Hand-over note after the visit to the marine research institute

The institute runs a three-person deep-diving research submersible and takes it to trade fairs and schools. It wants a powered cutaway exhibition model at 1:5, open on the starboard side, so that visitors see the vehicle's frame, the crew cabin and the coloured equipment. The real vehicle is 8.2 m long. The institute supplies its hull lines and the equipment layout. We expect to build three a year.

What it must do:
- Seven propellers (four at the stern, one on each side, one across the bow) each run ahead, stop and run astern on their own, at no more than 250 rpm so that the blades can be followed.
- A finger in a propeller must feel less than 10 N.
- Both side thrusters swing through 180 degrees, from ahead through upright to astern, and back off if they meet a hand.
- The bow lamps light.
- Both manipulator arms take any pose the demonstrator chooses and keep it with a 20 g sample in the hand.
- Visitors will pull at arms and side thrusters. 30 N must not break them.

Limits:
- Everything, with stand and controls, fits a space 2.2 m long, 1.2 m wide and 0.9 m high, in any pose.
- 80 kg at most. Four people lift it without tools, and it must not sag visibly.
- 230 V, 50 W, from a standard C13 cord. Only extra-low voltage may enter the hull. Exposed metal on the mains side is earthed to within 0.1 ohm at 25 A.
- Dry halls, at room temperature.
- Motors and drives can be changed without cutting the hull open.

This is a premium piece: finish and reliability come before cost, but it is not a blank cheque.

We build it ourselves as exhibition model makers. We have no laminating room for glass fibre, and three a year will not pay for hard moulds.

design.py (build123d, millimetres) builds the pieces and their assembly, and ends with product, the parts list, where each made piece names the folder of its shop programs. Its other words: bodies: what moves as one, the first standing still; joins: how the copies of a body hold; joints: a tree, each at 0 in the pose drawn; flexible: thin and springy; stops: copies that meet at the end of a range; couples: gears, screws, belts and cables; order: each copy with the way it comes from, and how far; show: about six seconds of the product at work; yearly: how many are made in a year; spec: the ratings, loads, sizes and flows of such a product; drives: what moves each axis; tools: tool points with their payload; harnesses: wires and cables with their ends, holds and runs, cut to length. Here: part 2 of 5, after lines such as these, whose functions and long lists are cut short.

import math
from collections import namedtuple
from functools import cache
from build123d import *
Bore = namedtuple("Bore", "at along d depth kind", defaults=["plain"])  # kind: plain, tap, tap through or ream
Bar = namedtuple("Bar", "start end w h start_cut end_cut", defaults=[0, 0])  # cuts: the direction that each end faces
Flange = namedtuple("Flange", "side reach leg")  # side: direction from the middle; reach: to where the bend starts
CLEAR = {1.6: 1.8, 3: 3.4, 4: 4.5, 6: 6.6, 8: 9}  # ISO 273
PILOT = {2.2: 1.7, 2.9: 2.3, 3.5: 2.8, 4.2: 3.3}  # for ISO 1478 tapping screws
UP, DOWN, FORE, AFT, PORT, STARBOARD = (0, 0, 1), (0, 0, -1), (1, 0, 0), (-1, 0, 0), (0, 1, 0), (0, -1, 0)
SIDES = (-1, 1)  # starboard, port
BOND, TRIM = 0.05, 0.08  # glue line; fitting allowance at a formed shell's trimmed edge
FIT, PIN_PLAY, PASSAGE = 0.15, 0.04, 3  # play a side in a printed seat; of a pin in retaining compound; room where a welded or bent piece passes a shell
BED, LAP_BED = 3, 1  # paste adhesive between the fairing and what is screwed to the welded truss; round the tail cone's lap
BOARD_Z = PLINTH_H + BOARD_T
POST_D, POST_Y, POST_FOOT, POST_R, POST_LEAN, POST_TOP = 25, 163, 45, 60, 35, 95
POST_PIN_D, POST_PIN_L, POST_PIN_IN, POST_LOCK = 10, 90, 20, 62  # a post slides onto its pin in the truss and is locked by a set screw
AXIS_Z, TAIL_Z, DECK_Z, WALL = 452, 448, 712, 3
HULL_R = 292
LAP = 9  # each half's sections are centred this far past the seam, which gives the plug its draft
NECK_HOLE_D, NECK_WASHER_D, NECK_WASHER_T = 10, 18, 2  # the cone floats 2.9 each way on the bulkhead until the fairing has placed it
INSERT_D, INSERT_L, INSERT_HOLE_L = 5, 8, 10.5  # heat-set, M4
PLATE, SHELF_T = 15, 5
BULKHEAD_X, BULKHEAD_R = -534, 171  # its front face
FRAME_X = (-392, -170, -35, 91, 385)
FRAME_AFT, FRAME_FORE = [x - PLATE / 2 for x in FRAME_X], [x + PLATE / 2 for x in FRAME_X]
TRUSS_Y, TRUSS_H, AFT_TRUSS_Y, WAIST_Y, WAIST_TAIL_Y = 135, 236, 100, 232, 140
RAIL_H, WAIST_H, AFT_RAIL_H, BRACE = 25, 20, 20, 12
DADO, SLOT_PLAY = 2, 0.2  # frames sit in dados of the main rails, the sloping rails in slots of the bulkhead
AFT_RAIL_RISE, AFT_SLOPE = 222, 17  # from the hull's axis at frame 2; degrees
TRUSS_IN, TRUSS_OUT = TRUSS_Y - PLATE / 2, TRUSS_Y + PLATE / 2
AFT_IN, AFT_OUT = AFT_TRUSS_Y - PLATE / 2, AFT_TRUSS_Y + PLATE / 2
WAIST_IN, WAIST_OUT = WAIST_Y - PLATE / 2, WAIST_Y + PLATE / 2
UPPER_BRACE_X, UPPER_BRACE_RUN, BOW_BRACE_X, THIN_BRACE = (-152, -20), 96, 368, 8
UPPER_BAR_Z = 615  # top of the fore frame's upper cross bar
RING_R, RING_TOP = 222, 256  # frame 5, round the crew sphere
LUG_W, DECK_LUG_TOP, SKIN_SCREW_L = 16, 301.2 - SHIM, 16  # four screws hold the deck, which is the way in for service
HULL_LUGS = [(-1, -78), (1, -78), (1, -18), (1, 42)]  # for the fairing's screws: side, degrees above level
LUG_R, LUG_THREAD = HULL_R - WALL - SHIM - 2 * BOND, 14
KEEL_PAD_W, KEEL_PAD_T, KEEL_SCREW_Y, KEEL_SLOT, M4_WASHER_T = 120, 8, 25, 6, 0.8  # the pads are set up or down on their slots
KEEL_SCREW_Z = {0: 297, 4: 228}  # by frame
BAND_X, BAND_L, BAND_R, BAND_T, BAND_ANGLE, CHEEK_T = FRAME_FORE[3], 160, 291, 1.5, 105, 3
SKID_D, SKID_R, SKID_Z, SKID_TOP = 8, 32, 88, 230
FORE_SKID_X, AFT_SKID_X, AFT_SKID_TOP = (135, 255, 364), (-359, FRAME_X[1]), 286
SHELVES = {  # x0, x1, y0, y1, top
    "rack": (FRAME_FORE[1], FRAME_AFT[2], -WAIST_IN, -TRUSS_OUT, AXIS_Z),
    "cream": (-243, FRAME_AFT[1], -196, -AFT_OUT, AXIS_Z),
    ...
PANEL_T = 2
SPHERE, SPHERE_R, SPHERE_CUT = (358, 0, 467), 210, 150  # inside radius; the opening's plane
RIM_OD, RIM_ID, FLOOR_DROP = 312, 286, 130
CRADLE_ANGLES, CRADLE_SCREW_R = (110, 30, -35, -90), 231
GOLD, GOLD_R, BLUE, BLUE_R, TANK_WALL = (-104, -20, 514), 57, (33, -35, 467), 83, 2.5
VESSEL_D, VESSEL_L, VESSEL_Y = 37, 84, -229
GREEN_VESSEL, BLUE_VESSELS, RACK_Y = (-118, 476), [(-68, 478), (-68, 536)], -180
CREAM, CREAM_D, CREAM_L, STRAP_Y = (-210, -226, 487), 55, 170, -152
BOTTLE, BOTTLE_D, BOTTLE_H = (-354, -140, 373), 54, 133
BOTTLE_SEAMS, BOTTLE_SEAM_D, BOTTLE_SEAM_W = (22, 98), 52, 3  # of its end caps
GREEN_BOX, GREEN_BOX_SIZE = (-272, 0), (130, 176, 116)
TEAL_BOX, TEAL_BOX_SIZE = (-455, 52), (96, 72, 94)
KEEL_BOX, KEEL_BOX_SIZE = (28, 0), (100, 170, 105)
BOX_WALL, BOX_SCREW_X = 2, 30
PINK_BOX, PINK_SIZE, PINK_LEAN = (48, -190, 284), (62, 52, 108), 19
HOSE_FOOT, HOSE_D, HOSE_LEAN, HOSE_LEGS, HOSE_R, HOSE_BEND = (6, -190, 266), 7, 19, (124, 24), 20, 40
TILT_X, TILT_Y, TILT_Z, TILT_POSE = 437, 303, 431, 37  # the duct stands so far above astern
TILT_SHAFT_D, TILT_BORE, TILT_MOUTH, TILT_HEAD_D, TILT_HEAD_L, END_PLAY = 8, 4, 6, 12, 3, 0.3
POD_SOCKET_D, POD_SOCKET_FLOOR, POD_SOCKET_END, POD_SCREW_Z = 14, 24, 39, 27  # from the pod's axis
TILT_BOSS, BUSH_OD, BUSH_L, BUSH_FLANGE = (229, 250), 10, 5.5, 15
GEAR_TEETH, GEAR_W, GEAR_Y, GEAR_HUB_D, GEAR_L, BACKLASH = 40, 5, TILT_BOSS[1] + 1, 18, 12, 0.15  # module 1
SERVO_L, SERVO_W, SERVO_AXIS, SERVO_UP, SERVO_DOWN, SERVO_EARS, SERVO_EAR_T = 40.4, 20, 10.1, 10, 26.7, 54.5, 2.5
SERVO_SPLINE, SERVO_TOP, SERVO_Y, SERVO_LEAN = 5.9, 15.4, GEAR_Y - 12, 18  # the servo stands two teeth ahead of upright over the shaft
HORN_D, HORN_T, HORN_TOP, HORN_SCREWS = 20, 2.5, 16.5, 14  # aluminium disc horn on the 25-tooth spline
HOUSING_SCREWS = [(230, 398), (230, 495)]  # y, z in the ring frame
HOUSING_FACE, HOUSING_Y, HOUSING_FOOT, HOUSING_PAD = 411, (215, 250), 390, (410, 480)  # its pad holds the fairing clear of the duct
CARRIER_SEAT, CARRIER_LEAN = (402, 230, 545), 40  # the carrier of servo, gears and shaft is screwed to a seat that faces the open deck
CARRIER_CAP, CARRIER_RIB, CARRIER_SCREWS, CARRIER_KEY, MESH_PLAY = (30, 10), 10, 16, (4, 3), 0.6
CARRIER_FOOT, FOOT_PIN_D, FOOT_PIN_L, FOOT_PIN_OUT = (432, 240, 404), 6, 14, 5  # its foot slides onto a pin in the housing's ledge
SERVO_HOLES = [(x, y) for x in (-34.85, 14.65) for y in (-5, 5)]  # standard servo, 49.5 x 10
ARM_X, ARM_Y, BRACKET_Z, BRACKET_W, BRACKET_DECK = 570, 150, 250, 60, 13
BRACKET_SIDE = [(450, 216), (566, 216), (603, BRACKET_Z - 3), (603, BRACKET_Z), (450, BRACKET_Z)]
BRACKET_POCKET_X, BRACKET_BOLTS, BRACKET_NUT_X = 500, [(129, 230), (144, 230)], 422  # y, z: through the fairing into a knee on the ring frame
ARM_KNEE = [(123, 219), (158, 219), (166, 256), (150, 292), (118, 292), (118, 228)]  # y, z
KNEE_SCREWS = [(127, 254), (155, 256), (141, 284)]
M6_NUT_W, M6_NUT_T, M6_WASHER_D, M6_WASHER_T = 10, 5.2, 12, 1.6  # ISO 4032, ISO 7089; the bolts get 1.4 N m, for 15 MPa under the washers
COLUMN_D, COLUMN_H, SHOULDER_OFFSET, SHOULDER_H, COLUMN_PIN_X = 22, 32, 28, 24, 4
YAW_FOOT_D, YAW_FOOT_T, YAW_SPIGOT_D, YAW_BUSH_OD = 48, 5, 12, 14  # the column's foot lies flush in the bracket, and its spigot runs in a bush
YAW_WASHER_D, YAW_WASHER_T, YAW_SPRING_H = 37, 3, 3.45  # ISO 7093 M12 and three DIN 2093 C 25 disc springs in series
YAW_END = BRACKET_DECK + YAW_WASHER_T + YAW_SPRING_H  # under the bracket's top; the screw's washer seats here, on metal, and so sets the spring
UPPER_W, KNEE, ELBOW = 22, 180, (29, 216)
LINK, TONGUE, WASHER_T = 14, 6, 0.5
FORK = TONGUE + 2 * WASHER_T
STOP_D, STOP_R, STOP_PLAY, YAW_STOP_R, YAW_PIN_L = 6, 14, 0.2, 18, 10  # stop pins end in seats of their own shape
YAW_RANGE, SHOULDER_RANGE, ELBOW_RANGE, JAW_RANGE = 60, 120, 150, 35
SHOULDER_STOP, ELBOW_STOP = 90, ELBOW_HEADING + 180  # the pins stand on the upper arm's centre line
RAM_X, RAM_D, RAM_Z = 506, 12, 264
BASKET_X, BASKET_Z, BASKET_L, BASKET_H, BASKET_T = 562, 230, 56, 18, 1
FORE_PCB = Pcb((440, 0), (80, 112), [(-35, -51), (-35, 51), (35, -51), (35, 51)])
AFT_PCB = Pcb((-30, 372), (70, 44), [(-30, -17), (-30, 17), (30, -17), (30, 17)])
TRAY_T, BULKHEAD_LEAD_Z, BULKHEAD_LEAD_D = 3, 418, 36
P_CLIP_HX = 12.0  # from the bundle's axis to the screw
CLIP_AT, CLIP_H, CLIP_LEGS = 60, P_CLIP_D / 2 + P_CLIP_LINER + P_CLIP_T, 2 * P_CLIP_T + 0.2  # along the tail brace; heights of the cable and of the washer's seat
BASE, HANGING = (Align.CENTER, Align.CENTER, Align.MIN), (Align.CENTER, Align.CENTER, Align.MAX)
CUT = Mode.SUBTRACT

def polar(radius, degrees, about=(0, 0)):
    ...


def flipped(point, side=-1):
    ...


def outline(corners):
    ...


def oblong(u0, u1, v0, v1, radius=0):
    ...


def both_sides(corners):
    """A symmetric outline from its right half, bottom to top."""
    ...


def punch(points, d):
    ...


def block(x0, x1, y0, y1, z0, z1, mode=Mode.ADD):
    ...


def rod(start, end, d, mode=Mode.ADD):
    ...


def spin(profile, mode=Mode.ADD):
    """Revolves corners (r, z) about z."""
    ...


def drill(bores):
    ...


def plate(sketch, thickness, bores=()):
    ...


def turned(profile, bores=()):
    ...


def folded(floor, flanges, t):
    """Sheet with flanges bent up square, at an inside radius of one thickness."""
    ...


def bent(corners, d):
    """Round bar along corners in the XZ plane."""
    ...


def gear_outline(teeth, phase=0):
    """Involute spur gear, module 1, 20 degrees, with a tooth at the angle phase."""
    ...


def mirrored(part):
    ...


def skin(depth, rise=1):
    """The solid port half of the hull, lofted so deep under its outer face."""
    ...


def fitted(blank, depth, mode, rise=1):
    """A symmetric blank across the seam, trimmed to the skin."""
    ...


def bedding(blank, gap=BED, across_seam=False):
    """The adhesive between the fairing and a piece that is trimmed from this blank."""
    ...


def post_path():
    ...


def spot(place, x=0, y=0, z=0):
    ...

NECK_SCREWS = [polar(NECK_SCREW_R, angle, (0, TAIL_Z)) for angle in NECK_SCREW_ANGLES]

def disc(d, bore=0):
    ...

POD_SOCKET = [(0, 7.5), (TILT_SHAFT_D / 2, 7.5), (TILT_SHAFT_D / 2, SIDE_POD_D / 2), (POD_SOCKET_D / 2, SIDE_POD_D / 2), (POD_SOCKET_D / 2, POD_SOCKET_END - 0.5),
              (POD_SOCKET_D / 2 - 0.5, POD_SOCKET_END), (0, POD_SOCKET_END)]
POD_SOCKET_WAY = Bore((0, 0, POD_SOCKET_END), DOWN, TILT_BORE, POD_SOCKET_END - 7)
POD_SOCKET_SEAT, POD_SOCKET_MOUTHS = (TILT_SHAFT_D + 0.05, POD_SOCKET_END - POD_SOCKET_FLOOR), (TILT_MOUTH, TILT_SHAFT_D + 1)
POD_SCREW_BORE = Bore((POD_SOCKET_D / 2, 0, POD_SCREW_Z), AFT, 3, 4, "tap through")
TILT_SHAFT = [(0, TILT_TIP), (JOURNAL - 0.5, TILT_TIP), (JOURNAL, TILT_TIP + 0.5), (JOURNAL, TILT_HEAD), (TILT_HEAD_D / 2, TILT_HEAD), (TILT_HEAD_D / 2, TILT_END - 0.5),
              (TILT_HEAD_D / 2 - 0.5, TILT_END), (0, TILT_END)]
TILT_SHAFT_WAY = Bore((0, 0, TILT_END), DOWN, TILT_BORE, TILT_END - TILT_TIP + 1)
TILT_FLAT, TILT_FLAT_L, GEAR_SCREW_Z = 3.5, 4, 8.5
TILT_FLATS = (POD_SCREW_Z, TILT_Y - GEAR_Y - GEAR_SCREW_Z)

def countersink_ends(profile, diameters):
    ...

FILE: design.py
def make_pod_socket():
    with BuildPart() as socket:
        spin(POD_SOCKET)
        countersink_ends(POD_SOCKET, POD_SOCKET_MOUTHS)
        rod((0, 0, POD_SOCKET_FLOOR), (0, 0, POD_SOCKET_END), POD_SOCKET_SEAT[0], CUT)
        drill([POD_SOCKET_WAY, POD_SCREW_BORE])
    return socket.part


def make_tilt_shaft():
    with BuildPart() as shaft:
        spin(TILT_SHAFT)
        drill([TILT_SHAFT_WAY])
        countersink_ends(TILT_SHAFT, (TILT_MOUTH, TILT_MOUTH))
        for z in TILT_FLATS:  # the set screws of pod and gear sit in these
            block(TILT_FLAT, TILT_SHAFT_D, -TILT_SHAFT_D, TILT_SHAFT_D, z - TILT_FLAT_L / 2, z + TILT_FLAT_L / 2, CUT)
    return shaft.part


GEAR_TIP = GEAR_TEETH / 2 + 1
SHAFT_GEAR_BORES = [Bore((0, 0, GEAR_L), DOWN, TILT_SHAFT_D, GEAR_L + 1, "ream"), Bore((GEAR_HUB_D / 2, 0, GEAR_SCREW_Z), AFT, 3, 6, "tap through")]
SERVO_GEAR_L, SERVO_HUB_D, HORN_SEAT = 7, 26, (HORN_D + 0.1, SERVO_Y + HORN_TOP - GEAR_Y)
SERVO_GEAR_BORES = [Bore((x, 0, SERVO_GEAR_L), DOWN, d, depth) for x, d, depth in ((0, 6.5, SERVO_GEAR_L + 0.5), *[(s * HORN_SCREWS / 2, CLEAR[3], 3) for s in SIDES])]


def gear(hub_d, length):
    extrude(gear_outline(GEAR_TEETH), GEAR_W)
    Cylinder(hub_d / 2, length, align=BASE)


def make_shaft_gear():
    with BuildPart() as part:
        gear(GEAR_HUB_D, GEAR_L)
        drill(SHAFT_GEAR_BORES)
    return part.part


def make_servo_gear():
    with BuildPart() as part:
        gear(SERVO_HUB_D, SERVO_GEAR_L)
        Cylinder(HORN_SEAT[0] / 2, HORN_SEAT[1], align=BASE, mode=CUT)
        drill(SERVO_GEAR_BORES)
    return part.part


SERVO_X, SERVO_Z = polar(GEAR_TEETH, 90 - SERVO_LEAN, (TILT_X, TILT_Z))


def servo_place(side):
    return Plane((SERVO_X, side * SERVO_Y, SERVO_Z), DOWN, (0, side, 0)).location


def bush_seat(side):
    return Bore((TILT_X, side * TILT_BOSS[0], TILT_Z), (0, side, 0), BUSH_OD + 2 * BOND, TILT_BOSS[1] - TILT_BOSS[0] + 1, "ream")


def carrier_seat(side, at=CARRIER_SEAT):
    return Pos(flipped(at, side)) * Rot(side * CARRIER_LEAN, 0, 0)


CARRIER_FACE = SERVO_Y + SERVO_EAR_T
LEAD_BRIDGES = [(431, CARRIER_FACE - 4, 475), (431, CARRIER_FACE - 4, 520)]  # for the ties of the motor's and the servo's lead


def housing_pad_blank():
    with BuildPart() as pad:
        block(FRAME_FORE[4], HOUSING_FACE, HOUSING_Y[1], HULL_R, *HOUSING_PAD)
    return pad.part


def make_port_housing_bed():
    return bedding(housing_pad_blank())


def make_starboard_housing_bed():
    return mirrored(make_port_housing_bed())


def make_port_tilt_housing():
    """It stays in the hull, and holds nothing that wears."""
    seat, foot, (key_w, key_h) = carrier_seat(1), carrier_seat(1, CARRIER_FOOT), CARRIER_KEY
    with BuildPart() as ledge:
        block(HOUSING_FACE, CARRIER_FOOT[0] + 9, *HOUSING_Y, HOUSING_FOOT, CARRIER_FOOT[2] + 4)
        split(bisect_by=Plane(foot), keep=Keep.BOTTOM)
        rod(spot(foot), spot(foot, z=FOOT_PIN_OUT - FOOT_PIN_L), FOOT_PIN_D + 2 * FIT, CUT)
    with BuildPart() as housing:
        add(housing_pad_blank())
        add(skin(WALL + BED), mode=Mode.INTERSECT)
        block(FRAME_FORE[4], HOUSING_FACE, *HOUSING_Y, HOUSING_FOOT, CARRIER_SEAT[2] + 10)
        split(bisect_by=Plane(seat), keep=Keep.BOTTOM)
        key = Plane.YZ * outline(both_sides([(key_w / 2, 0), (key_w / 2, key_h - 1), (key_w / 2 - 1, key_h)]))
        extrude(seat * key, HOUSING_FACE - CARRIER_SEAT[0], both=True)
        add(ledge.part)
        for side in SIDES:
            rod(spot(seat, y=side * CARRIER_SCREWS / 2), spot(seat, 0, side * CARRIER_SCREWS / 2, -INSERT_HOLE_L), INSERT_D, CUT)
        for y, z in HOUSING_SCREWS:
            rod((FRAME_FORE[4], y, z), (FRAME_FORE[4] + 12, y, z), PILOT[4.2], CUT)
    return housing.part


def make_port_servo_carrier():
    """One piece holds both axes, so the mesh is set on the bench; the servo's screws are on the side away from the gears."""
    seat, foot, (cap_w, cap_t), (key_w, key_h) = carrier_seat(1), carrier_seat(1, CARRIER_FOOT), CARRIER_CAP, CARRIER_KEY
    back, boss, tip, low, top = HOUSING_FACE + 2 * FIT, TILT_X + 13, SERVO_X + SERVO_W / 2 + 4, CARRIER_FOOT[2] - 4, CARRIER_SEAT[2]
    face, rib, middle = Plane.XZ.offset(-CARRIER_FACE), back + CARRIER_RIB, SERVO_Z + SERVO_L / 2 - SERVO_AXIS
    with BuildPart() as carrier:
        extrude(face * outline([(back, low), (boss, low, 8), (boss, TILT_Z), (tip, middle - 31), (tip, middle + 31), (rib + 12, top - 8), (back, top - 8)]),
                TILT_BOSS[1] - CARRIER_FACE, dir=PORT)
        extrude(face * outline([(back, low), (boss, low, 8), (boss, TILT_Z + 10, 6), (rib, TILT_Z + 10, 6), (rib, top + 10), (back, top + 10)]),
                CARRIER_FACE - TILT_BOSS[0], dir=STARBOARD)
        split(bisect_by=Plane(foot).offset(1))
        rod(spot(foot), spot(foot, z=FOOT_PIN_OUT + 1), FOOT_PIN_D + 2 * FIT, CUT)
        with Locations(foot * Pos(0, 0, 1)):
            Cone(FOOT_PIN_D / 2 + 1, FOOT_PIN_D / 2, 1, align=BASE, mode=CUT)  # lead-in
        with Locations(seat):
            block(-8, rib - CARRIER_SEAT[0], -cap_w / 2, cap_w / 2, 0, cap_t)
            block(-8, back - CARRIER_SEAT[0], -key_w / 2 - FIT, key_w / 2 + FIT, 0, key_h + 0.5, CUT)
        for side in SIDES:
            rod(spot(seat, y=side * CARRIER_SCREWS / 2), spot(seat, 0, side * CARRIER_SCREWS / 2, cap_t), CLEAR[4], CUT)
        with Locations((SERVO_X, CARRIER_FACE, middle)):
            Box(SERVO_W + 2 * MESH_PLAY, 2 * SERVO_UP, SERVO_L + 2 * MESH_PLAY, mode=CUT)
        for x, y in SERVO_HOLES:
            rod(spot(servo_place(1), x, y), spot(servo_place(1), x, y, TILT_BOSS[1] - SERVO_Y), PILOT[3.5], CUT)
        with Locations(*LEAD_BRIDGES):
            Box(6, 8, 12)
            Box(6, 4, 5, align=(Align.CENTER, Align.MIN, Align.CENTER), mode=CUT)
        drill([bush_seat(1)])
    return carrier.part


def make_starboard_servo_carrier():
    return mirrored(make_port_servo_carrier())


def make_starboard_tilt_housing():
    return mirrored(make_port_tilt_housing())


# ---------------------------------------------------------------- truss; cross frames are drawn about the hull's axis
def aft_rise(x):
    """Of the sloping rails' centre lines, from the hull's axis."""
    return AFT_RAIL_RISE - (FRAME_AFT[1] - x) * math.tan(math.radians(AFT_SLOPE))


AFT_RAIL_HALF = AFT_RAIL_H / 2 / math.cos(math.radians(AFT_SLOPE))
RAIL_RISE, RAIL_SEAT = TRUSS_H - RAIL_H / 2, TRUSS_H - RAIL_H + DADO
MAIN_RAIL = Bar((FRAME_AFT[1], 0), (FRAME_FORE[4], 0), RAIL_H, PLATE)
WAIST_RAIL = Bar((FRAME_AFT[1], 0), (FRAME_AFT[4], 0), WAIST_H, PLATE)
RAIL_TAIL = BULKHEAD_X - SHELF_T
AFT_TOP_RAIL = Bar((RAIL_TAIL, aft_rise(RAIL_TAIL)), (FRAME_AFT[1], AFT_RAIL_RISE), AFT_RAIL_H, PLATE)
AFT_BOTTOM_RAIL = Bar((RAIL_TAIL, -aft_rise(RAIL_TAIL)), (FRAME_AFT[1], -AFT_RAIL_RISE), AFT_RAIL_H, PLATE)
AFT_WAIST_RAIL = Bar((BULKHEAD_X, WAIST_TAIL_Y), (FRAME_AFT[1], WAIST_Y), PLATE, PLATE)
STRINGERS = [Bar((x0, -PLATE / 2), (x1, -PLATE / 2), PLATE, PLATE) for x0, x1 in zip([BULKHEAD_X, *FRAME_FORE[:3]], FRAME_AFT)]
TAIL_BRACE = Bar((BULKHEAD_X, -93), (FRAME_AFT[0], -24), BRACE, BRACE)
AFT_BRACE = Bar((-372, AFT_RAIL_HALF - aft_rise(-372)), (-195, -PLATE), BRACE, BRACE, 90 - AFT_SLOPE, 90)
UPPER_BRACE = Bar((0, 0), (UPPER_BRACE_RUN, TRUSS_H - RAIL_H), BRACE, BRACE, 90, 90)
BOW_BRACE = Bar((-TRUSS_Y, RAIL_H - TRUSS_H), (-WAIST_Y, -WAIST_H), THIN_BRACE, THIN_BRACE, 90, 90)


def bar_heading(bar):
    return math.degrees(math.atan2(bar.end[1] - bar.start[1], bar.end[0] - bar.start[0]))


def bar_cuts(bar):
    """Length, and the mitres of both ends."""
    return math.dist(bar.start, bar.end), bar_heading(bar) - bar.start_cut, bar_heading(bar) - bar.end_cut


def bar_place(bar):
    return Pos(*bar.start) * Rot(0, 0, bar_heading(bar))


def sawn(bar, bores=(), wall=0):
    length, *mitres = bar_cuts(bar)
    first, last = (bar.w / 2 * math.tan(math.radians(m)) for m in mitres)
    with BuildPart() as part:
        extrude(outline([(-first, -bar.w / 2), (length - last, -bar.w / 2), (length + last, bar.w / 2), (first, bar.w / 2)]), bar.h / 2, both=True)
        if wall:
            Box(3 * length, bar.w - 2 * wall, bar.h - 2 * wall, mode=CUT)
        drill(bores)
    return part.part


SKID_SOCKET = SKID_TOP - (AXIS_Z - TRUSS_H)
SKID_PLAY = (2 * BOND, 2 * BOND, 2.5)  # the far socket takes up the scatter of the bends
BOTTOM_RAIL_BORES = [Bore((x - FRAME_AFT[1], -RAIL_H / 2, 0), PORT, SKID_D + play, SKID_SOCKET) for x, play in zip(FORE_SKID_X, SKID_PLAY)]
AFT_SKID_MOUTH = -aft_rise(AFT_SKID_X[0] + SKID_D) - AFT_RAIL_HALF
AFT_RAIL_BORES = [Bore(spot(bar_place(AFT_BOTTOM_RAIL).inverse(), AFT_SKID_X[0], AFT_SKID_MOUTH), (*polar(1, 90 + AFT_SLOPE), 0),
                       SKID_D + 2 * BOND, AFT_SKID_TOP - AXIS_Z - AFT_SKID_MOUTH)]


def dado_stations(bar):
    return [x - bar.start[0] for x in FRAME_X if bar.start[0] < x < bar.end[0]]


def dadoed(bar, side, bores=()):
    """A rail with a dado for each frame in its lower (-1) or upper (1) face."""
    with BuildPart() as rail:
        add(sawn(bar, bores))
        with Locations(*[(x, side * bar.w / 2) for x in dado_stations(bar)]):
            Box(PLATE + SLOT_PLAY, 2 * DADO, bar.h, mode=CUT)
    return rail.part


def make_top_rail():
    return dadoed(MAIN_RAIL, -1)


def make_bottom_rail():
    return dadoed(MAIN_RAIL, 1, BOTTOM_RAIL_BORES)


def make_waist_rail():
    return dadoed(WAIST_RAIL, -1)


def make_aft_top_rail():
    return sawn(AFT_TOP_RAIL)


def make_aft_bottom_rail():
    return sawn(AFT_BOTTOM_RAIL, AFT_RAIL_BORES)


def make_aft_waist_rail():
    return sawn(AFT_WAIST_RAIL)


def make_tail_stringer():
    return sawn(STRINGERS[0])


def make_aft_stringer():
    return sawn(STRINGERS[1])


def make_middle_stringer():
    return sawn(STRINGERS[2])


def make_fore_stringer():
    return sawn(STRINGERS[3])


CLIP_BORE = Bore((CLIP_AT + P_CLIP_HX, -BRACE / 2, 0), PORT, 5, BRACE, "tap through")


def make_tail_brace():
    return sawn(TAIL_BRACE, [CLIP_BORE])


def make_aft_brace():
    return sawn(AFT_BRACE)


def make_bow_brace():
    return sawn(BOW_BRACE)


def make_upper_brace():
    return sawn(UPPER_BRACE)


BULKHEAD_BORES = [Bore((AFT_PCB.centre[0] + y, AFT_PCB.centre[1] + z - AXIS_Z, SHELF_T), DOWN, 3, SHELF_T, "tap through") for y, z in AFT_PCB.holes]


def bulkhead_outline():
    with BuildSketch() as sketch:
        with Locations((0, TAIL_Z - AXIS_Z)):
            Circle(BULKHEAD_R)
        punch([(0, 72)], 130)  # hand hole to the tail
        punch([(AFT_PCB.centre[0], BULKHEAD_LEAD_Z - AXIS_Z)], BULKHEAD_LEAD_D)
        punch([(y, z - AXIS_Z) for y, z in NECK_SCREWS], NECK_HOLE_D)
        low, high = aft_rise(RAIL_TAIL) - AFT_RAIL_HALF, aft_rise(BULKHEAD_X) + AFT_RAIL_HALF
        with GridLocations(2 * AFT_TRUSS_Y, low + high, 2, 2):
            Rectangle(PLATE + SLOT_PLAY, high - low + SLOT_PLAY, mode=CUT)
    return sketch.sketch


def make_tail_bulkhead():
    return plate(bulkhead_outline(), SHELF_T, BULKHEAD_BORES)


def keel_bores(frame):
    return [Bore((s * KEEL_SCREW_Y, KEEL_SCREW_Z[frame] - AXIS_Z, PLATE), DOWN, 4, 9, "tap") for s in SIDES]


def tail_frame_outline():
    top, notch = 167, aft_rise(FRAME_AFT[0]) - AFT_RAIL_HALF - 0.1
    seat = 166  # where the waist rail passes
    with BuildSketch() as sketch:
        add(outline(both_sides([(AFT_IN, -top), (AFT_IN, -notch), (AFT_OUT, -notch), (seat + 18, -27), (seat + 18, -PLATE), (seat, -PLATE),
                                (seat, 0), (AFT_OUT, 0), (AFT_OUT, notch), (AFT_IN, notch), (AFT_IN, top)])))
        add(outline(both_sides([(AFT_IN, 0, 8), (AFT_IN, notch, 35)])), mode=CUT)
        add(outline(both_sides([(AFT_IN, -notch, 35), (AFT_IN, -PLATE, 8)])), mode=CUT)
        for side in SIDES:  # a thin strut runs from the bottom rail to the waist
            add(outline([(side * AFT_OUT, 22 - notch, 5), (side * (seat + 1), -31, 5), (side * AFT_OUT, -31, 8)]), mode=CUT)
    return sketch.sketch


def make_tail_frame():
    return plate(tail_frame_outline(), PLATE, keel_bores(0))


def frame_outline(cross_bars, hull_lugs=False, upper_struts=False):
    """The box of the main truss, with an outrigger to the waist rail on each side."""
    notch, waist = TRUSS_H - RAIL_H, DADO - WAIST_H
    shoulder = [(WAIST_IN, 0), (TRUSS_OUT, RAIL_SEAT)] if upper_struts else [(WAIST_IN, 0), (TRUSS_OUT, 0), (TRUSS_OUT, RAIL_SEAT)]
    crown = [(LUG_W / 2, TRUSS_H, 8), (LUG_W / 2, DECK_LUG_TOP)] * upper_struts
    with BuildSketch() as sketch:
        add(outline(both_sides([(TRUSS_IN, -TRUSS_H), (TRUSS_IN, -RAIL_SEAT), (TRUSS_OUT, -RAIL_SEAT), (216, -170, 8), (WAIST_OUT, waist), (WAIST_IN, waist),
                                *shoulder, (TRUSS_IN, RAIL_SEAT), (TRUSS_IN, TRUSS_H), *crown])))
        for side, angle in HULL_LUGS * hull_lugs:
            add(Pos(-side * LAP, 0) * Rot(0, 0, 90 + side * (angle - 90)) * oblong(170, LUG_R, -LUG_W / 2, LUG_W / 2))
        RectangleRounded(2 * TRUSS_IN, 2 * notch, 35, mode=CUT)
        windows = [[(TRUSS_OUT, -WAIST_H, 8), (TRUSS_OUT, -193, 8), (202, -160, 8), (221, -42, 8), (205, -WAIST_H, 8)]]
        windows += [[(TRUSS_OUT, 0, 8), (WAIST_IN - 16, 0, 8), (TRUSS_OUT, notch - 42, 8)]] * upper_struts
        for window in windows:
            for side in SIDES:
                add(outline([(side * y, z, r) for y, z, r in window]), mode=CUT)
        for top in cross_bars:
            add(oblong(-TRUSS_Y, TRUSS_Y, top - AXIS_Z - PLATE, top - AXIS_Z))
    return sketch.sketch


AFT_FRAME = dict(cross_bars=[AXIS_Z, SHELVES["green"][4]])
MIDDLE_FRAME = dict(cross_bars=[SHELVES["blue"][4]], hull_lugs=True, upper_struts=True)
FORE_FRAME = dict(cross_bars=[SHELVES["blue"][4], UPPER_BAR_Z], hull_lugs=True)
AFT_FRAME_BORES = [Bore((s * AFT_TRUSS_Y, -TRUSS_H, PLATE / 2), PORT, SKID_D + 2 * BOND, SKID_SOCKET) for s in SIDES]
LUG_BORES = [Bore((*polar(LUG_R, 90 + s * (a - 90), (-s * LAP, 0)), PLATE / 2), (*polar(-1, 90 + s * (a - 90)), 0), 4, LUG_THREAD, "tap") for s, a in HULL_LUGS]
DECK_BORE = Bore((0, DECK_LUG_TOP, PLATE / 2), STARBOARD, 4, LUG_THREAD, "tap")


def make_aft_frame():
    return plate(frame_outline(**AFT_FRAME), PLATE, AFT_FRAME_BORES)


def make_middle_frame():
    return plate(frame_outline(**MIDDLE_FRAME), PLATE, [*LUG_BORES, DECK_BORE])


def make_fore_frame():
    return plate(frame_outline(**FORE_FRAME), PLATE, LUG_BORES)


def post_seat():
    """The notch in a lower edge whose slanted roof stands on a post."""
    y, z = post_path()[-1]
    inner, outer = (polar(s * (POST_D / 2 + 0.5), POST_LEAN, (y, z - AXIS_Z)) for s in SIDES)
    lean = math.tan(math.radians(POST_LEAN))
    return [(inner[0] - (inner[1] + TRUSS_H) / lean, -TRUSS_H), outer, (TRUSS_IN, outer[1] - (TRUSS_IN - outer[0]) / lean + 3)]


POST_SEAT_BORES = [Bore((s * post_path()[-1][0], post_path()[-1][1] - AXIS_Z, PLATE / 2), (*polar(1, 90 + s * POST_LEAN), 0),
                        POST_PIN_D + PIN_PLAY, POST_PIN_IN, "ream") for s in SIDES]
SPHERE_RISE = SPHERE[2] - AXIS_Z
RING_FRAME_BORES = [*POST_SEAT_BORES, *keel_bores(4), DECK_BORE,
                    *[Bore((*polar(CRADLE_SCREW_R, a, (0, SPHERE_RISE)), 0), UP, 4, 9, "tap") for a in CRADLE_ANGLES],
                    *[Bore((s * y, z - AXIS_Z, 0), UP, 5, PLATE + 1) for y, z in HOUSING_SCREWS + KNEE_SCREWS for s in SIDES],
                    *[Bore((s * KEEL_SCREW_Y, RING_TOP, PLATE / 2), STARBOARD, 4, 11, "tap") for s in SIDES]]


def bearer_outline():
    return outline(both_sides([*post_seat(), (TRUSS_IN, -184, 8), (60, -184, 8), (30, -211, 8)]))


def make_post_bearer():
    return plate(bearer_outline(), PLATE, POST_SEAT_BORES)


def ring_frame_outline():
    with BuildSketch() as sketch:
        add(outline(both_sides([*post_seat(), (TRUSS_IN, -RAIL_SEAT), (TRUSS_OUT + 11, -RAIL_SEAT), (WAIST_OUT, -62), (WAIST_OUT, 88), (TRUSS_OUT + 15, RAIL_SEAT),
                                (TRUSS_IN, RAIL_SEAT), (TRUSS_IN, TRUSS_H + 4), (70, RING_TOP), (LUG_W / 2, RING_TOP), (LUG_W / 2, DECK_LUG_TOP)])))
        punch([(0, SPHERE_RISE)], 2 * RING_R)
    return sketch.sketch


def make_ring_frame():
    return plate(ring_frame_outline(), PLATE, RING_FRAME_BORES)


def keel_pad_blank(frame):
    x, z = FRAME_FORE[frame], KEEL_SCREW_Z[frame]
    with BuildPart() as pad:
        with BuildSketch(Plane.YZ.offset(x)):
            add(oblong(-KEEL_PAD_W / 2, KEEL_PAD_W / 2, 0, z + 10))
            with Locations(*[(side * KEEL_SCREW_Y, z) for side in SIDES]):
                SlotCenterToCenter(KEEL_SLOT, CLEAR[4], rotation=90, mode=CUT)
        extrude(amount=KEEL_PAD_T)
    return pad.part


def make_aft_keel_pad():
    return fitted(keel_pad_blank(0), WALL + BED, Mode.INTERSECT)


def make_fore_keel_pad():
    return fitted(keel_pad_blank(4), WALL + BED, Mode.INTERSECT)


def make_aft_keel_bed():
    return bedding(keel_pad_blank(0), across_seam=True)


def make_fore_keel_bed():
    return bedding(keel_pad_blank(4), across_seam=True)


def make_band():
    with BuildPart() as band:
        revolve(Plane.XZ * oblong(BAND_R - BAND_T, BAND_R, 0, BAND_L), Axis.Z, BAND_ANGLE)
    return band.part


def cheek_outline(relief):
    high = BAND_R * math.sin(math.radians(BAND_ANGLE / 2)) - 2
    with BuildSketch() as sketch:
        with Locations((LAP, 0)):
            Circle(BAND_R - BAND_T)
        add(oblong(-HULL_R, -TRUSS_OUT, -high, high), mode=Mode.INTERSECT)
        add(oblong(-WAIST_OUT, 0, -WAIST_H - 0.2, 0.2), mode=CUT)
        if relief:  # for the rim of the crew sphere
            add(oblong(-SPHERE_CUT - 10, 0, -185, 165, 8), mode=CUT)
    return sketch.sketch


def make_aft_band_cheek():
    return plate(cheek_outline(False), CHEEK_T)


def make_fore_band_cheek():
    return plate(cheek_outline(True), CHEEK_T)


def box_screws(centre):
    return [(centre[0] + s * BOX_SCREW_X, centre[1]) for s in SIDES]


SHELF_SCREWS = {"gold": [GOLD[:2]], "blue": [BLUE[:2]], "green": box_screws(GREEN_BOX), "teal": box_screws(TEAL_BOX), "keel": box_screws(KEEL_BOX)}
SHELF_TAPS = {"rack": [(GREEN_VESSEL[0], RACK_Y), (BLUE_VESSELS[0][0], RACK_Y)], "cream": [(CREAM[0], STRAP_Y + s * 14) for s in SIDES]}


def shelf_outline(name):
    x0, x1, y0, y1, _ = SHELVES[name]
    with BuildSketch() as sketch:
        Rectangle(x1 - x0, y1 - y0, align=Align.MIN)
    return sketch.sketch


def shelf_bores(name):
    x0, _, y0, _, _ = SHELVES[name]
    return ([Bore((x - x0, y - y0, SHELF_T), DOWN, CLEAR[3], SHELF_T + 1) for x, y in SHELF_SCREWS.get(name, [])]
            + [Bore((x - x0, y - y0, SHELF_T), DOWN, 3, SHELF_T, "tap through") for x, y in SHELF_TAPS.get(name, [])])


def shelf(name):
    return plate(shelf_outline(name), SHELF_T, shelf_bores(name))


def shelf_place(name):
    x0, _, y0, _, top = SHELVES[name]
    return Pos(x0, y0, top - SHELF_T)


def make_rack_shelf():
    return shelf("rack")


def make_cream_shelf():
    return shelf("cream")


def make_gold_shelf():
    return shelf("gold")


def make_blue_shelf():
    return shelf("blue")


def make_green_shelf():
    return shelf("green")


def make_teal_shelf():
    return shelf("teal")


def make_tray_shelf():
    return shelf("tray")


def make_pink_shelf():
    return shelf("pink")


def make_keel_shelf():
    return shelf("keel")


def make_weight_shelf():
    return shelf("weight")


BOTTLE_SHELF_BORE = Bore((0, 0, SHELF_T), DOWN, CLEAR[3], SHELF_T + 1)


def bottle_shelf_outline():
    back, r = -AFT_OUT - BOTTLE[1], BOTTLE_D / 2 - 4
    return outline([(-r, -r, r), (r, -r, r), (r, back), (-r, back)])


def make_bottle_shelf():
    return plate(bottle_shelf_outline(), SHELF_T, [BOTTLE_SHELF_BORE])


def bottle_leg_outline():
    return outline([(-10, -84), (12, -90), (12, -22), (20, 0), (-20, 0), (-10, -22)])


def make_bottle_leg():
    return plate(bottle_leg_outline(), SHELF_T)


def panel_outline(bay):
    if bay:
        return oblong(FRAME_FORE[bay] + 1, FRAME_AFT[bay + 1] - 1, 1, TRUSS_H - 4)
    x0, x1 = BULKHEAD_X + 6, FRAME_AFT[1] - 6
    return outline([(x0, 1), (x1, 1), (x1, aft_rise(x1) + 6), (x0, aft_rise(x0) + 6)])


def make_aft_panel():
    return plate(panel_outline(0), PANEL_T)


def make_middle_panel():
    return plate(panel_outline(1), PANEL_T)

def make_fore_panel():
    return plate(panel_outline(2), PANEL_T)


BOARD_TRAY_BORES = [Bore((x, y, TRAY_T), DOWN, 3, TRAY_T, "tap through") for x, y in FORE_PCB.holes]


def board_tray_outline():
    aft = FRAME_AFT[4] - FORE_PCB.centre[0]
    with BuildSketch() as sketch:
        add(oblong(aft, FORE_PCB.size[0] / 2 + 2, -FORE_PCB.size[1] / 2 - 2, FORE_PCB.size[1] / 2 + 2, 4))
        add(oblong(aft - 5, aft + PLATE + 2, -LUG_W / 2 - 1, LUG_W / 2 + 1, 1.5), mode=CUT)
        punch([(aft + PLATE / 2, s * KEEL_SCREW_Y) for s in SIDES], CLEAR[4])
    return sketch.sketch


def make_board_tray():
    return plate(board_tray_outline(), TRAY_T, BOARD_TRAY_BORES)


FORE_SKID = [(0, SKID_TOP - SKID_Z), (0, 0, SKID_R), (FORE_SKID_X[2] - FORE_SKID_X[0], 0, SKID_R), (FORE_SKID_X[2] - FORE_SKID_X[0], SKID_TOP - SKID_Z)]
AFT_SKID = [(0, AFT_SKID_TOP - SKID_Z), (0, 0, SKID_R), (AFT_SKID_X[1] - AFT_SKID_X[0], 0, SKID_R), (AFT_SKID_X[1] - AFT_SKID_X[0], SKID_TOP - SKID_Z)]
SKID_STRUT_L = SKID_TOP - SKID_Z - SKID_D / 2
POST = [(POST_Y - c[0], c[1] - BOARD_Z, *c[2:]) for c in post_path()]
POST_HEAD = Pos(POST[-1][0], 0, POST[-1][1]) * Rot(0, POST_LEAN, 0)
POST_BORES = [Bore((0, 0, 0), UP, 8, 20, "tap"),
              Bore(spot(POST_HEAD), spot(Rot(0, POST_LEAN, 0), z=-1), POST_PIN_D + PIN_PLAY, POST_PIN_L - POST_PIN_IN + 1, "ream"),
              Bore(spot(POST_HEAD, POST_D / 2, 0, -POST_LOCK), spot(Rot(0, POST_LEAN, 0), x=-1), 6, (POST_D - POST_PIN_D) / 2 + 1, "tap through")]
FORE_SKID_TIE_L, AFT_SKID_TIE_L = 2 * TRUSS_Y - SKID_D, 2 * AFT_TRUSS_Y - SKID_D


def make_fore_skid():
    return bent(FORE_SKID, SKID_D)


def make_aft_skid():
    return bent(AFT_SKID, SKID_D)


def make_skid_strut():
    return plate(disc(SKID_D), SKID_STRUT_L)


def make_fore_skid_tie():
    return plate(disc(SKID_D), FORE_SKID_TIE_L)


def make_aft_skid_tie():
    return plate(disc(SKID_D), AFT_SKID_TIE_L)


def make_post():
    with BuildPart() as post:
        add(bent(POST, POST_D))
        drill(POST_BORES)
    return post.part


# ---------------------------------------------------------------- crew sphere
def dome(height):
    with BuildPart() as part:
        with BuildSketch(Plane.XZ):
            add(disc(2 * (SPHERE_R + WALL), 2 * SPHERE_R))
            add(oblong(0, 2 * SPHERE_R, TRIM, height - TRIM), mode=Mode.INTERSECT)
        revolve(axis=Axis.Z)
    return part.part


def make_closed_dome():
    return dome(2 * SPHERE_R)


def make_open_dome():
    return dome(SPHERE_CUT)


def make_sphere_rim():
    return plate(disc(RIM_OD, RIM_ID), WALL)


def make_sphere_cradle():
    face = FRAME_AFT[4] - SPHERE[0]
    with BuildPart() as cradle:
        extrude(outline([(-42, 200), (0, 200), (0, SPHERE_R + 4), (face, SPHERE_R + 4), (face, CRADLE_SCREW_R + 6), (face - 6, CRADLE_SCREW_R + 6),
                         (face - 6, RING_R + 2, 2), (-42, SPHERE_R + 5)]), 11, both=True)
        Sphere(SPHERE_R + WALL + BOND, mode=CUT)
        rod((face - 6, CRADLE_SCREW_R, 0), (face, CRADLE_SCREW_R, 0), CLEAR[4], CUT)
    return cradle.part


def make_hatch():
    top = SPHERE_R + WALL
    with BuildPart() as hatch:
        spin([(0, top - 10), (50, top - 10), (50, top, 2), (42, top), (40, top + 3), (10, top + 4), (10, top + 7, 1), (0, top + 7)])
        Sphere(top + BOND, mode=CUT)
    return hatch.part


def make_cabin_floor():
    with BuildPart() as floor:
        Sphere(SPHERE_R - BOND)
        block(-SPHERE_R, SPHERE_R, 6 - SPHERE_CUT, SPHERE_R, -FLOOR_DROP - 10, -FLOOR_DROP, Mode.INTERSECT)
        with BuildSketch(Plane.XY.offset(-FLOOR_DROP - WALL)):
            Circle(152)
            with PolarLocations(0, 3):
                Rectangle(2 * SPHERE_R, WALL, mode=CUT)  # ribs
        extrude(amount=-10, mode=CUT)
    return floor.part


def make_console():
    with BuildPart() as console:
        extrude(Plane.XZ * outline([(16, 117), (56, 72), (SPHERE_R, 72), (SPHERE_R, 117)]), 62, both=True)
        Sphere(SPHERE_R - BOND, rotation=(0, 0, 180), mode=Mode.INTERSECT)
        extrude(Plane.XZ * outline([(19, 118), (57, 75), (180, 75), (156, 118)]), 59, both=True, mode=CUT)
        with BuildSketch(Plane((36, 0, 94.5), PORT, (-45, 0, -40))):
            with GridLocations(38, 0, 3, 1):
                RectangleRounded(32, 40, 2)  # screens
        extrude(amount=-1, mode=CUT)
    return console.part


def make_pilot_figure():
    limbs = [((20, 15, 17), (78, 19, 46), 26), ((78, 19, 46), (112, 17, 11), 19), ((4, 29, 108), (28, 36, 76), 16), ((28, 36, 76), (66, 24, 104), 13)]
    with BuildPart() as figure:
        for z, x, deep, wide in ((0, 8, 24, 31), (45, 4, 18, 26), (100, 2, 20, 31), (124, 4, 9, 14)):
            with BuildSketch(Plane((x, 0, z))):
                Ellipse(deep, wide)
        loft()
        with Locations((7, 0, 139)):
            Sphere(19)
        for side in SIDES:
            for start, end, d in limbs:
                rod(flipped(start, side), flipped(end, side), d)
                with Locations(flipped(end, side)):
                    Sphere(d / 2 + 1)
    return figure.part


def make_life_support():  # two oxygen bottles and the scrubber
    with BuildPart() as rack:
        extrude(oblong(-62, 62, -20, 20, 6), 4)
        for x in (-42, -8):
            add(Pos(x, 0, 0) * turned([(0, 2), (15, 2), (15, 96, 11), (4, 96), (4, 108), (0, 108)]))
        add(Pos(36, 0, 0) * turned([(0, 2), (18, 2), (18, 56), (12, 62), (12, 70), (9, 70), (9, 10), (0, 10)]))
        rod((-42, 0, 103), (-8, 0, 103), 4)
    return rack.part


# ---------------------------------------------------------------- dummy equipment
def ball_tank(radius, foot, stem):
    with BuildPart() as tank:
        Sphere(radius)
        Sphere(radius - TANK_WALL, mode=CUT)
        spin([(PILOT[2.9] / 2, -foot), (22, -foot), (22, 14 - foot), (PILOT[2.9] / 2, 14 - foot)])
        spin([(0, radius - 2), (7, radius - 2), (7, radius + 4), (2.5, radius + 6), (2.5, radius + stem), (0, radius + stem)])
        for side in SIDES:
            rod((0, side * 13, -foot), (0, side * 13, 15 - foot), 10, CUT)  # lets the powder out
    return tank.part


def make_gold_sphere():
    return ball_tank(GOLD_R, GOLD[2] - SHELVES["gold"][4], 40)


def make_blue_sphere():
    return ball_tank(BLUE_R, BLUE[2] - SHELVES["blue"][4], 24)


def capsule(d, length):
    return [(0, 0), (d / 2, 0, d / 2 - 1), (d / 2, length, d / 2 - 1), (0, length)]


def make_small_vessel():
    return turned(capsule(VESSEL_D, VESSEL_L))


def make_cream_vessel():
    return turned(capsule(CREAM_D, CREAM_L))


RED_BOTTLE = [(0, 0), (BOTTLE_D / 2, 0, 6), (BOTTLE_D / 2, BOTTLE_H - 4, 19), (7, BOTTLE_H - 4), (7, BOTTLE_H, 1), (0, BOTTLE_H)]
BOTTLE_BORE = Bore((0, 0, 0), UP, PILOT[2.9], 10)


def make_red_bottle():
    with BuildPart() as bottle:
        spin(RED_BOTTLE)
        for z in BOTTLE_SEAMS:
            spin([(BOTTLE_SEAM_D / 2, z), (BOTTLE_D, z), (BOTTLE_D, z + BOTTLE_SEAM_W), (BOTTLE_SEAM_D / 2, z + BOTTLE_SEAM_W)], CUT)
        drill([BOTTLE_BORE])
    return bottle.part


def straps(centres, d, apart, screws):
    """Two sets of rings on a foot; x is measured from the first ring, z from the shelf."""
    rings = [(x - centres[0][0], z - AXIS_Z) for x, z in centres]
    with BuildPart() as rack:
        for side in SIDES:
            with BuildSketch(Plane.XZ.offset(side * apart / 2)):
                for x, z in rings:
                    add(oblong(x - 0.42 * d, x + 0.42 * d, 0, z))
                with Locations(*rings):
                    Circle(d / 2 + 4)
                punch(rings, d + 2 * FIT)
            extrude(amount=4, both=True)
        with BuildSketch():
            add(oblong(-d / 2 - 3, rings[-1][0] + d / 2 + 3, -apart / 2 - 6, apart / 2 + 6, 2))
            punch(screws, CLEAR[3])
        extrude(amount=3)
    return rack.part


def make_vessel_rack():
    return straps([GREEN_VESSEL, *BLUE_VESSELS], VESSEL_D, 32, [(x - GREEN_VESSEL[0], y - RACK_Y) for x, y in SHELF_TAPS["rack"]])


def make_vessel_strap():
    return straps([CREAM[::2]], CREAM_D, 72, [(x - CREAM[0], y - STRAP_Y) for x, y in SHELF_TAPS["cream"]])


def equipment_box(size, bevel=8):
    x, y, high = size[0] / 2, size[1] / 2, size[2]
    plan = lambda w: outline([(-x + bevel + w / 2, -y + w, 3), (x - w, -y + w, 3), (x - w, y - w, 3), (-x + w, y - w, 3), (-x + w, -y + bevel + w / 2, 3)])
    with BuildPart() as box:
        extrude(plan(0), high - 3)
        extrude(plan(6), high)  # lid
        extrude(Pos(0, 0, BOX_WALL) * plan(BOX_WALL), high - 3 - 2 * BOX_WALL, mode=CUT)
        extrude(Pos(0, 0, BOX_WALL) * plan(6 + BOX_WALL), high - 2 * BOX_WALL, mode=CUT)
        rod((0, 0, 0), (0, 0, BOX_WALL), 36, CUT)  # lets the powder out
        for screw in box_screws((0, 0)):
            rod((*screw, 0), (*screw, 10), 9)
            rod((*screw, 0), (*screw, 10), PILOT[2.9], CUT)
    return box.part


def make_green_box():
    return equipment_box(GREEN_BOX_SIZE, 50)


def make_teal_box():
    return equipment_box(TEAL_BOX_SIZE, 20)


def make_keel_box():
    return equipment_box(KEEL_BOX_SIZE, 14)


def make_pink_box():
    long, wide, high = PINK_SIZE
    with BuildPart() as box:
        extrude(oblong(-long / 2, long / 2, -wide / 2, wide / 2, 3), high)
        for z in (4, high - 22):
            extrude(Pos(0, 0, z) * oblong(-long / 2 - 3, long / 2 + 3, -wide / 2 - 3, wide / 2 + 3, 3), 5)  # lid flanges
        block(BOX_WALL - long / 2, long / 2 - BOX_WALL, BOX_WALL - wide / 2, wide / 2 - BOX_WALL, 0, high - BOX_WALL, CUT)
    return box.part


def make_pink_box_foot():
    long, wide, _ = PINK_SIZE
    y, z = polar(wide / 2, PINK_LEAN)
    drop = SHELVES["pink"][4] - PINK_BOX[2]
    with BuildPart() as foot:
        extrude(Plane.YZ * outline([(-4, drop), (y + 14, drop), (y, z), (-y, -z)]), long / 2, both=True)
        with Locations(Rot(PINK_LEAN, 0, 0)):
            Box(long - 2 * BOX_WALL - 0.4, wide - 2 * BOX_WALL - 0.4, 5, align=BASE)
    return foot.part


def make_dummy_valve():
    with BuildPart() as valve:
        extrude(oblong(-14, 14, -14, 14, 3), 5)
        rod((0, -18, 17), (0, 10, 17), 28)
        rod((-19, -4, 17), (34, -4, 17), 11)
        with BuildSketch(Plane((0, -18, 17), FORE, STARBOARD)):
            Circle(6)
            with PolarLocations(10.5, 6):
                Circle(1.6)
        extrude(amount=3)
    return valve.part


HOSE_PLACE = Pos(HOSE_FOOT) * Rot(HOSE_LEAN, 0, 0)
HOSE = [(0, 0), (0, HOSE_LEGS[0], HOSE_R), polar(HOSE_LEGS[1], 90 - HOSE_BEND, (0, HOSE_LEGS[0]))]


def make_riser():
    return bent(HOSE, HOSE_D)


def make_dummy_pipework():
    drop = SHELVES["pink"][4] - HOSE_FOOT[2]
    with BuildPart() as pipes:
        block(-28, 8, -6, 44, drop, drop + 4)
        block(-7, 7, -9, 7, drop + 3, 9)
        rod((-20, -1, 1), (0, -1, 1), 13)
        for x, y in ((-22, 22), (-10, 34)):
            rod((x, y, drop), (x, y, 122), 5)
            rod((x, y, 104), (x, y, 114), 9)
        rod((-22, 22, 20), (-10, 34, 56), 4)
        rod((-22, 22, 62), (-10, 34, 92), 4)
        with Locations(Rot(HOSE_LEAN, 0, 0)):
            Cylinder(HOSE_D / 2 + FIT, 20, align=BASE, mode=CUT)
    return pipes.part


def make_dummy_pump():
    with BuildPart() as pump:
        revolve(Pos(0, 0, 13) * outline([(-50, 0), (50, 0), (50, 12, 4), (-50, 12, 4)]), Axis((0, 0, 13), FORE))
        for side in SIDES:
            block(side * 32 - 6, side * 32 + 6, -10, 10, 0, 10)
    return pump.part


def make_dummy_manifold():
    with BuildPart() as manifold:
        extrude(Plane.XZ * outline([(0, 0), (28, 0), (28, 30), (38, 52), (-10, 52), (0, 30)]), 9, both=True)
        rod((-54, 0, 57), (44, 0, 57), 20)
        for x in (-40, -22, -4):
            rod((x, 0, 57), (x, -16, 57), 8)
    return manifold.part


def lidded_case(long, wide, high):
    with BuildPart() as case:
        extrude(oblong(-long / 2, long / 2, -wide / 2, wide / 2, 3), high)
        chamfer(case.edges().group_by(Axis.Z)[-1], 1)
        Box(long - 8, wide - 8, high - BOX_WALL, align=BASE, mode=CUT)
    return case.part


FLAT_CASE, SMALL_CASE = (114, 74, 16), (46, 50, 21)


def make_flat_case():
    return lidded_case(*FLAT_CASE)


def make_small_case():
    return lidded_case(*SMALL_CASE)


def make_dummy_drop_works():
    with BuildPart() as works:
        add(lidded_case(92, 42, 16))
        with Locations((0, -12, 16)):
            with GridLocations(22, 0, 3, 1):
                Cylinder(6, 7, align=BASE)
    return works.part


# ---------------------------------------------------------------- manipulators; each link is drawn about its first pivot
BASKET_W = 2 * ARM_Y - BRACKET_W
BASKET_SCREWS = [(BASKET_X + dx, BASKET_Z + 11) for dx in (-20, 20)]


def stop_track(radius, first, last, play):
    """The room of a stop pin between two angles; it has play at its sides and none at its round ends."""
    short = math.degrees(play / radius)
    with BuildSketch() as sketch:
        SlotArc(Edge.make_circle(radius, start_angle=first + short, end_angle=last - short), STOP_D + 2 * play)
    return sketch.sketch


def yaw_seat(side):
    return Bore((ARM_X, side * ARM_Y, BRACKET_Z - YAW_FOOT_T), DOWN, YAW_BUSH_OD + 2 * BOND, BRACKET_DECK - YAW_FOOT_T + 1, "ream")


def make_port_arm_bracket():
    inner, outer, under = ARM_Y - BRACKET_W / 2, ARM_Y + BRACKET_W / 2, BRACKET_Z - BRACKET_DECK
    with BuildPart() as bracket:
        extrude(Plane.XZ.offset(-ARM_Y) * outline(BRACKET_SIDE), BRACKET_W / 2, both=True)
        block(BRACKET_POCKET_X, ARM_X + 12, inner + 12, outer - 4, 0, under, CUT)
        block(RAM_X + 8, RAM_X + 22, ARM_Y - 5, ARM_Y + 5, BRACKET_Z, RAM_Z - 2)
        rod((RAM_X, ARM_Y, RAM_Z), (ARM_X, ARM_Y, RAM_Z), RAM_D + 2 * BOND, CUT)
        add(skin(-BOND), mode=CUT)
        for y, z in BRACKET_BOLTS:
            rod((BRACKET_NUT_X, y, z), (BRACKET_POCKET_X, y, z), CLEAR[6], CUT)
            rod((BRACKET_POCKET_X, y, z), (ARM_X + 40, y, z), 13, CUT)
        rod((ARM_X, ARM_Y, 0), (ARM_X, ARM_Y, under), YAW_WASHER_D + 2, CUT)
        rod(yaw_seat(1).at, (ARM_X, ARM_Y, BRACKET_Z), YAW_FOOT_D + 1, CUT)
        drill([yaw_seat(1)])
        for middle in (90, 270):
            extrude(Pos(ARM_X, ARM_Y, BRACKET_Z) * stop_track(YAW_STOP_R, middle - YAW_RANGE, middle + YAW_RANGE, 2 * STOP_PLAY), YAW_PIN_L + 0.5, dir=DOWN, mode=CUT)
        for x, z in BASKET_SCREWS:
            rod((x, inner, z), (x, inner + 10, z), PILOT[2.9], CUT)
    return bracket.part


def make_starboard_arm_bracket():
    return mirrored(make_port_arm_bracket())


def arm_knee_blank():
    back = FRAME_FORE[4]
    with BuildPart() as blank:
        extrude(Plane.YZ.offset(back) * outline(ARM_KNEE), BRACKET_POCKET_X - back)
        extrude(Plane.XZ * outline([(back + 22, 294), (back + 62, BRACKET_Z + 4), (BRACKET_POCKET_X, BRACKET_Z + 4), (BRACKET_POCKET_X, 294)]), HULL_R, dir=PORT, mode=CUT)
        rod((back, *SPHERE[1:]), (BRACKET_POCKET_X, *SPHERE[1:]), 2 * RING_R, CUT)
        for y, z in BRACKET_BOLTS:
            rod((back, y, z), (BRACKET_POCKET_X, y, z), CLEAR[6], CUT)
    return blank.part


def make_port_knee_bed():
    return bedding(arm_knee_blank())


def make_starboard_knee_bed():
    return mirrored(make_port_knee_bed())


def make_port_arm_knee():
    back, nut = FRAME_FORE[4], M6_NUT_W / 2 + FIT
    with BuildPart() as knee:
        add(arm_knee_blank())
        add(skin(WALL + BED), mode=Mode.INTERSECT)
        for y, z in KNEE_SCREWS:
            rod((back, y, z), (back + 19, y, z), PILOT[4.2], CUT)
        for y, z in BRACKET_BOLTS:
            with BuildSketch(Plane((BRACKET_NUT_X, y, z), PORT, FORE)):  # nut and washer drop in from above
                RegularPolygon(nut, 6, major_radius=False, rotation=30)
                Rectangle(2 * nut, 70, align=(Align.CENTER, Align.MIN))
            extrude(amount=-M6_NUT_T - 2 * FIT, mode=CUT)
            with BuildSketch(Plane((BRACKET_NUT_X + M6_WASHER_T, y, z), PORT, FORE)):
                Circle(M6_WASHER_D / 2 + FIT)
                Rectangle(M6_WASHER_D + 2 * FIT, 70, align=(Align.CENTER, Align.MIN))
            extrude(amount=-M6_WASHER_T - 2 * FIT, mode=CUT)
    return knee.part


def make_starboard_arm_knee():
    return mirrored(make_port_arm_knee())


def basket_blank():
    x, y, high = BASKET_L / 2 - 2 * BASKET_T, BASKET_W / 2 - 2 * BASKET_T, BASKET_H - 2 * BASKET_T
    with BuildSketch() as floor:
        Rectangle(2 * x, 2 * y)
        with GridLocations(23, 23, 2, 10):
            RectangleRounded(19, 19, 1, mode=CUT)
    with BuildSketch() as rail:
        add(oblong(-y, y, 0, high))
        with Locations((0, high / 2 + 1)):
            with GridLocations(46, 0, 5, 1):
                RectangleRounded(42, 7, 1, mode=CUT)
    with BuildSketch() as end:
        add(oblong(-x, x, 0, high))
        punch([(sx - BASKET_X, sz - BASKET_Z - 2 * BASKET_T) for sx, sz in BASKET_SCREWS], CLEAR[3])
    return floor.sketch, [Flange(0, x, rail.sketch), Flange(180, x, rail.sketch), Flange(90, y, end.sketch), Flange(270, y, end.sketch)], BASKET_T


def make_sample_basket():
    return folded(*basket_blank())


RAM = [(0, 0), (RAM_D / 2, 0, 2), (RAM_D / 2, 32, 1), (2.5, 32), (2.5, 39, 1), (0, 39)]


def make_dummy_ram():
    return turned(RAM)


YAW_JOURNAL = YAW_SPIGOT_D / 2 - 0.02
COLUMN = [(0, -YAW_END), (YAW_JOURNAL - 0.3, -YAW_END), (YAW_JOURNAL, 0.3 - YAW_END), (YAW_JOURNAL, -YAW_FOOT_T), (YAW_FOOT_D / 2 - 0.3, -YAW_FOOT_T),
          (YAW_FOOT_D / 2, 0.3 - YAW_FOOT_T), (YAW_FOOT_D / 2, -0.3), (YAW_FOOT_D / 2 - 0.3, 0), (COLUMN_D / 2, 0, 1), (COLUMN_D / 2, COLUMN_H, 2), (0, COLUMN_H)]
COLUMN_SLOT = 2 * (COLUMN_H - SHOULDER_H)
COLUMN_BORES = [Bore((0, 0, -YAW_END), UP, 6, 13, "tap"), *[Bore((0, s * YAW_STOP_R, -YAW_FOOT_T), UP, STOP_D + PIN_PLAY, YAW_FOOT_T + 1, "ream") for s in SIDES],
                *[Bore((s * COLUMN_PIN_X, -COLUMN_D / 2, SHOULDER_H), PORT, 3 + PIN_PLAY, COLUMN_D, "ream") for s in SIDES]]


def make_shoulder_column():
    with BuildPart() as column:
        spin(COLUMN)
        block(-COLUMN_D, COLUMN_D, -TONGUE / 2 - FIT, TONGUE / 2 + FIT, COLUMN_H - COLUMN_SLOT, COLUMN_H, CUT)
        drill(COLUMN_BORES)
    return column.part


def notched_eye(neck, first, last):
    """A round eye on its neck; the stop pin runs between two horns, from the first angle to the last."""
    r, tip = UPPER_W / 2, STOP_R + 4.5
    with BuildSketch() as sketch:
        Circle(r)
        for angle, side in zip((first, last), SIDES):
            add(Rot(0, 0, angle) * outline([(0, -side), (STOP_R, -side), (tip, 2 * side), (tip, r * side, 4), (0, r * side)][::side]))
        before = [(v.X, v.Y) for v in sketch.vertices()] + [corner[:2] for corner in neck]
        add(outline(neck))
        fillet([v for v in sketch.vertices() if math.hypot(v.X, v.Y) < UPPER_W and min(math.dist((v.X, v.Y), p) for p in before) > 0.01], 2.2)
        add(stop_track(STOP_R, first, last, STOP_PLAY), mode=CUT)
    return sketch.sketch


def pivot_bore(x, y, d, thickness=LINK):
    return Bore((x, y, thickness / 2), DOWN, d + 0.1, thickness + 0.5)


def shoulder_eye_outline():
    back = -SHOULDER_OFFSET - COLUMN_D / 2 + 1
    return notched_eye([(back, -COLUMN_SLOT / 2), (-7, -COLUMN_SLOT / 2), (-7, COLUMN_SLOT / 2), (back, COLUMN_SLOT / 2, 2)], SHOULDER_STOP - SHOULDER_RANGE, SHOULDER_STOP)


SHOULDER_EYE_BORES = [Bore((0, 0, TONGUE), DOWN, 4.1, TONGUE + 1), *[Bore((s * COLUMN_PIN_X - SHOULDER_OFFSET, 0, TONGUE), DOWN, 3.1, TONGUE + 1) for s in SIDES]]


def make_shoulder_eye():
    return plate(shoulder_eye_outline(), TONGUE, SHOULDER_EYE_BORES)


Link = namedtuple("Link", "outline bores forks tongues")  # forks and tongues: (a point on the floor or shoulder, the direction of the open end)


def link(spec):
    with BuildPart() as part:
        extrude(spec.outline, LINK / 2, both=True)
        for ends, layers in ((spec.forks, [(-FORK / 2, FORK)]), (spec.tongues, [(TONGUE / 2, LINK), (-TONGUE / 2 - LINK, LINK)])):
            for point, heading in ends:
                for z, high in layers:
                    with Locations(Pos(*point, z) * Rot(0, 0, heading)):
                        Box(50, 36, high, align=(Align.MIN, Align.CENTER, Align.MIN), mode=CUT)
        drill(spec.bores)
    return part.part


STOP_PINS = [polar(STOP_R, SHOULDER_STOP), polar(STOP_R, ELBOW_STOP, ELBOW)]
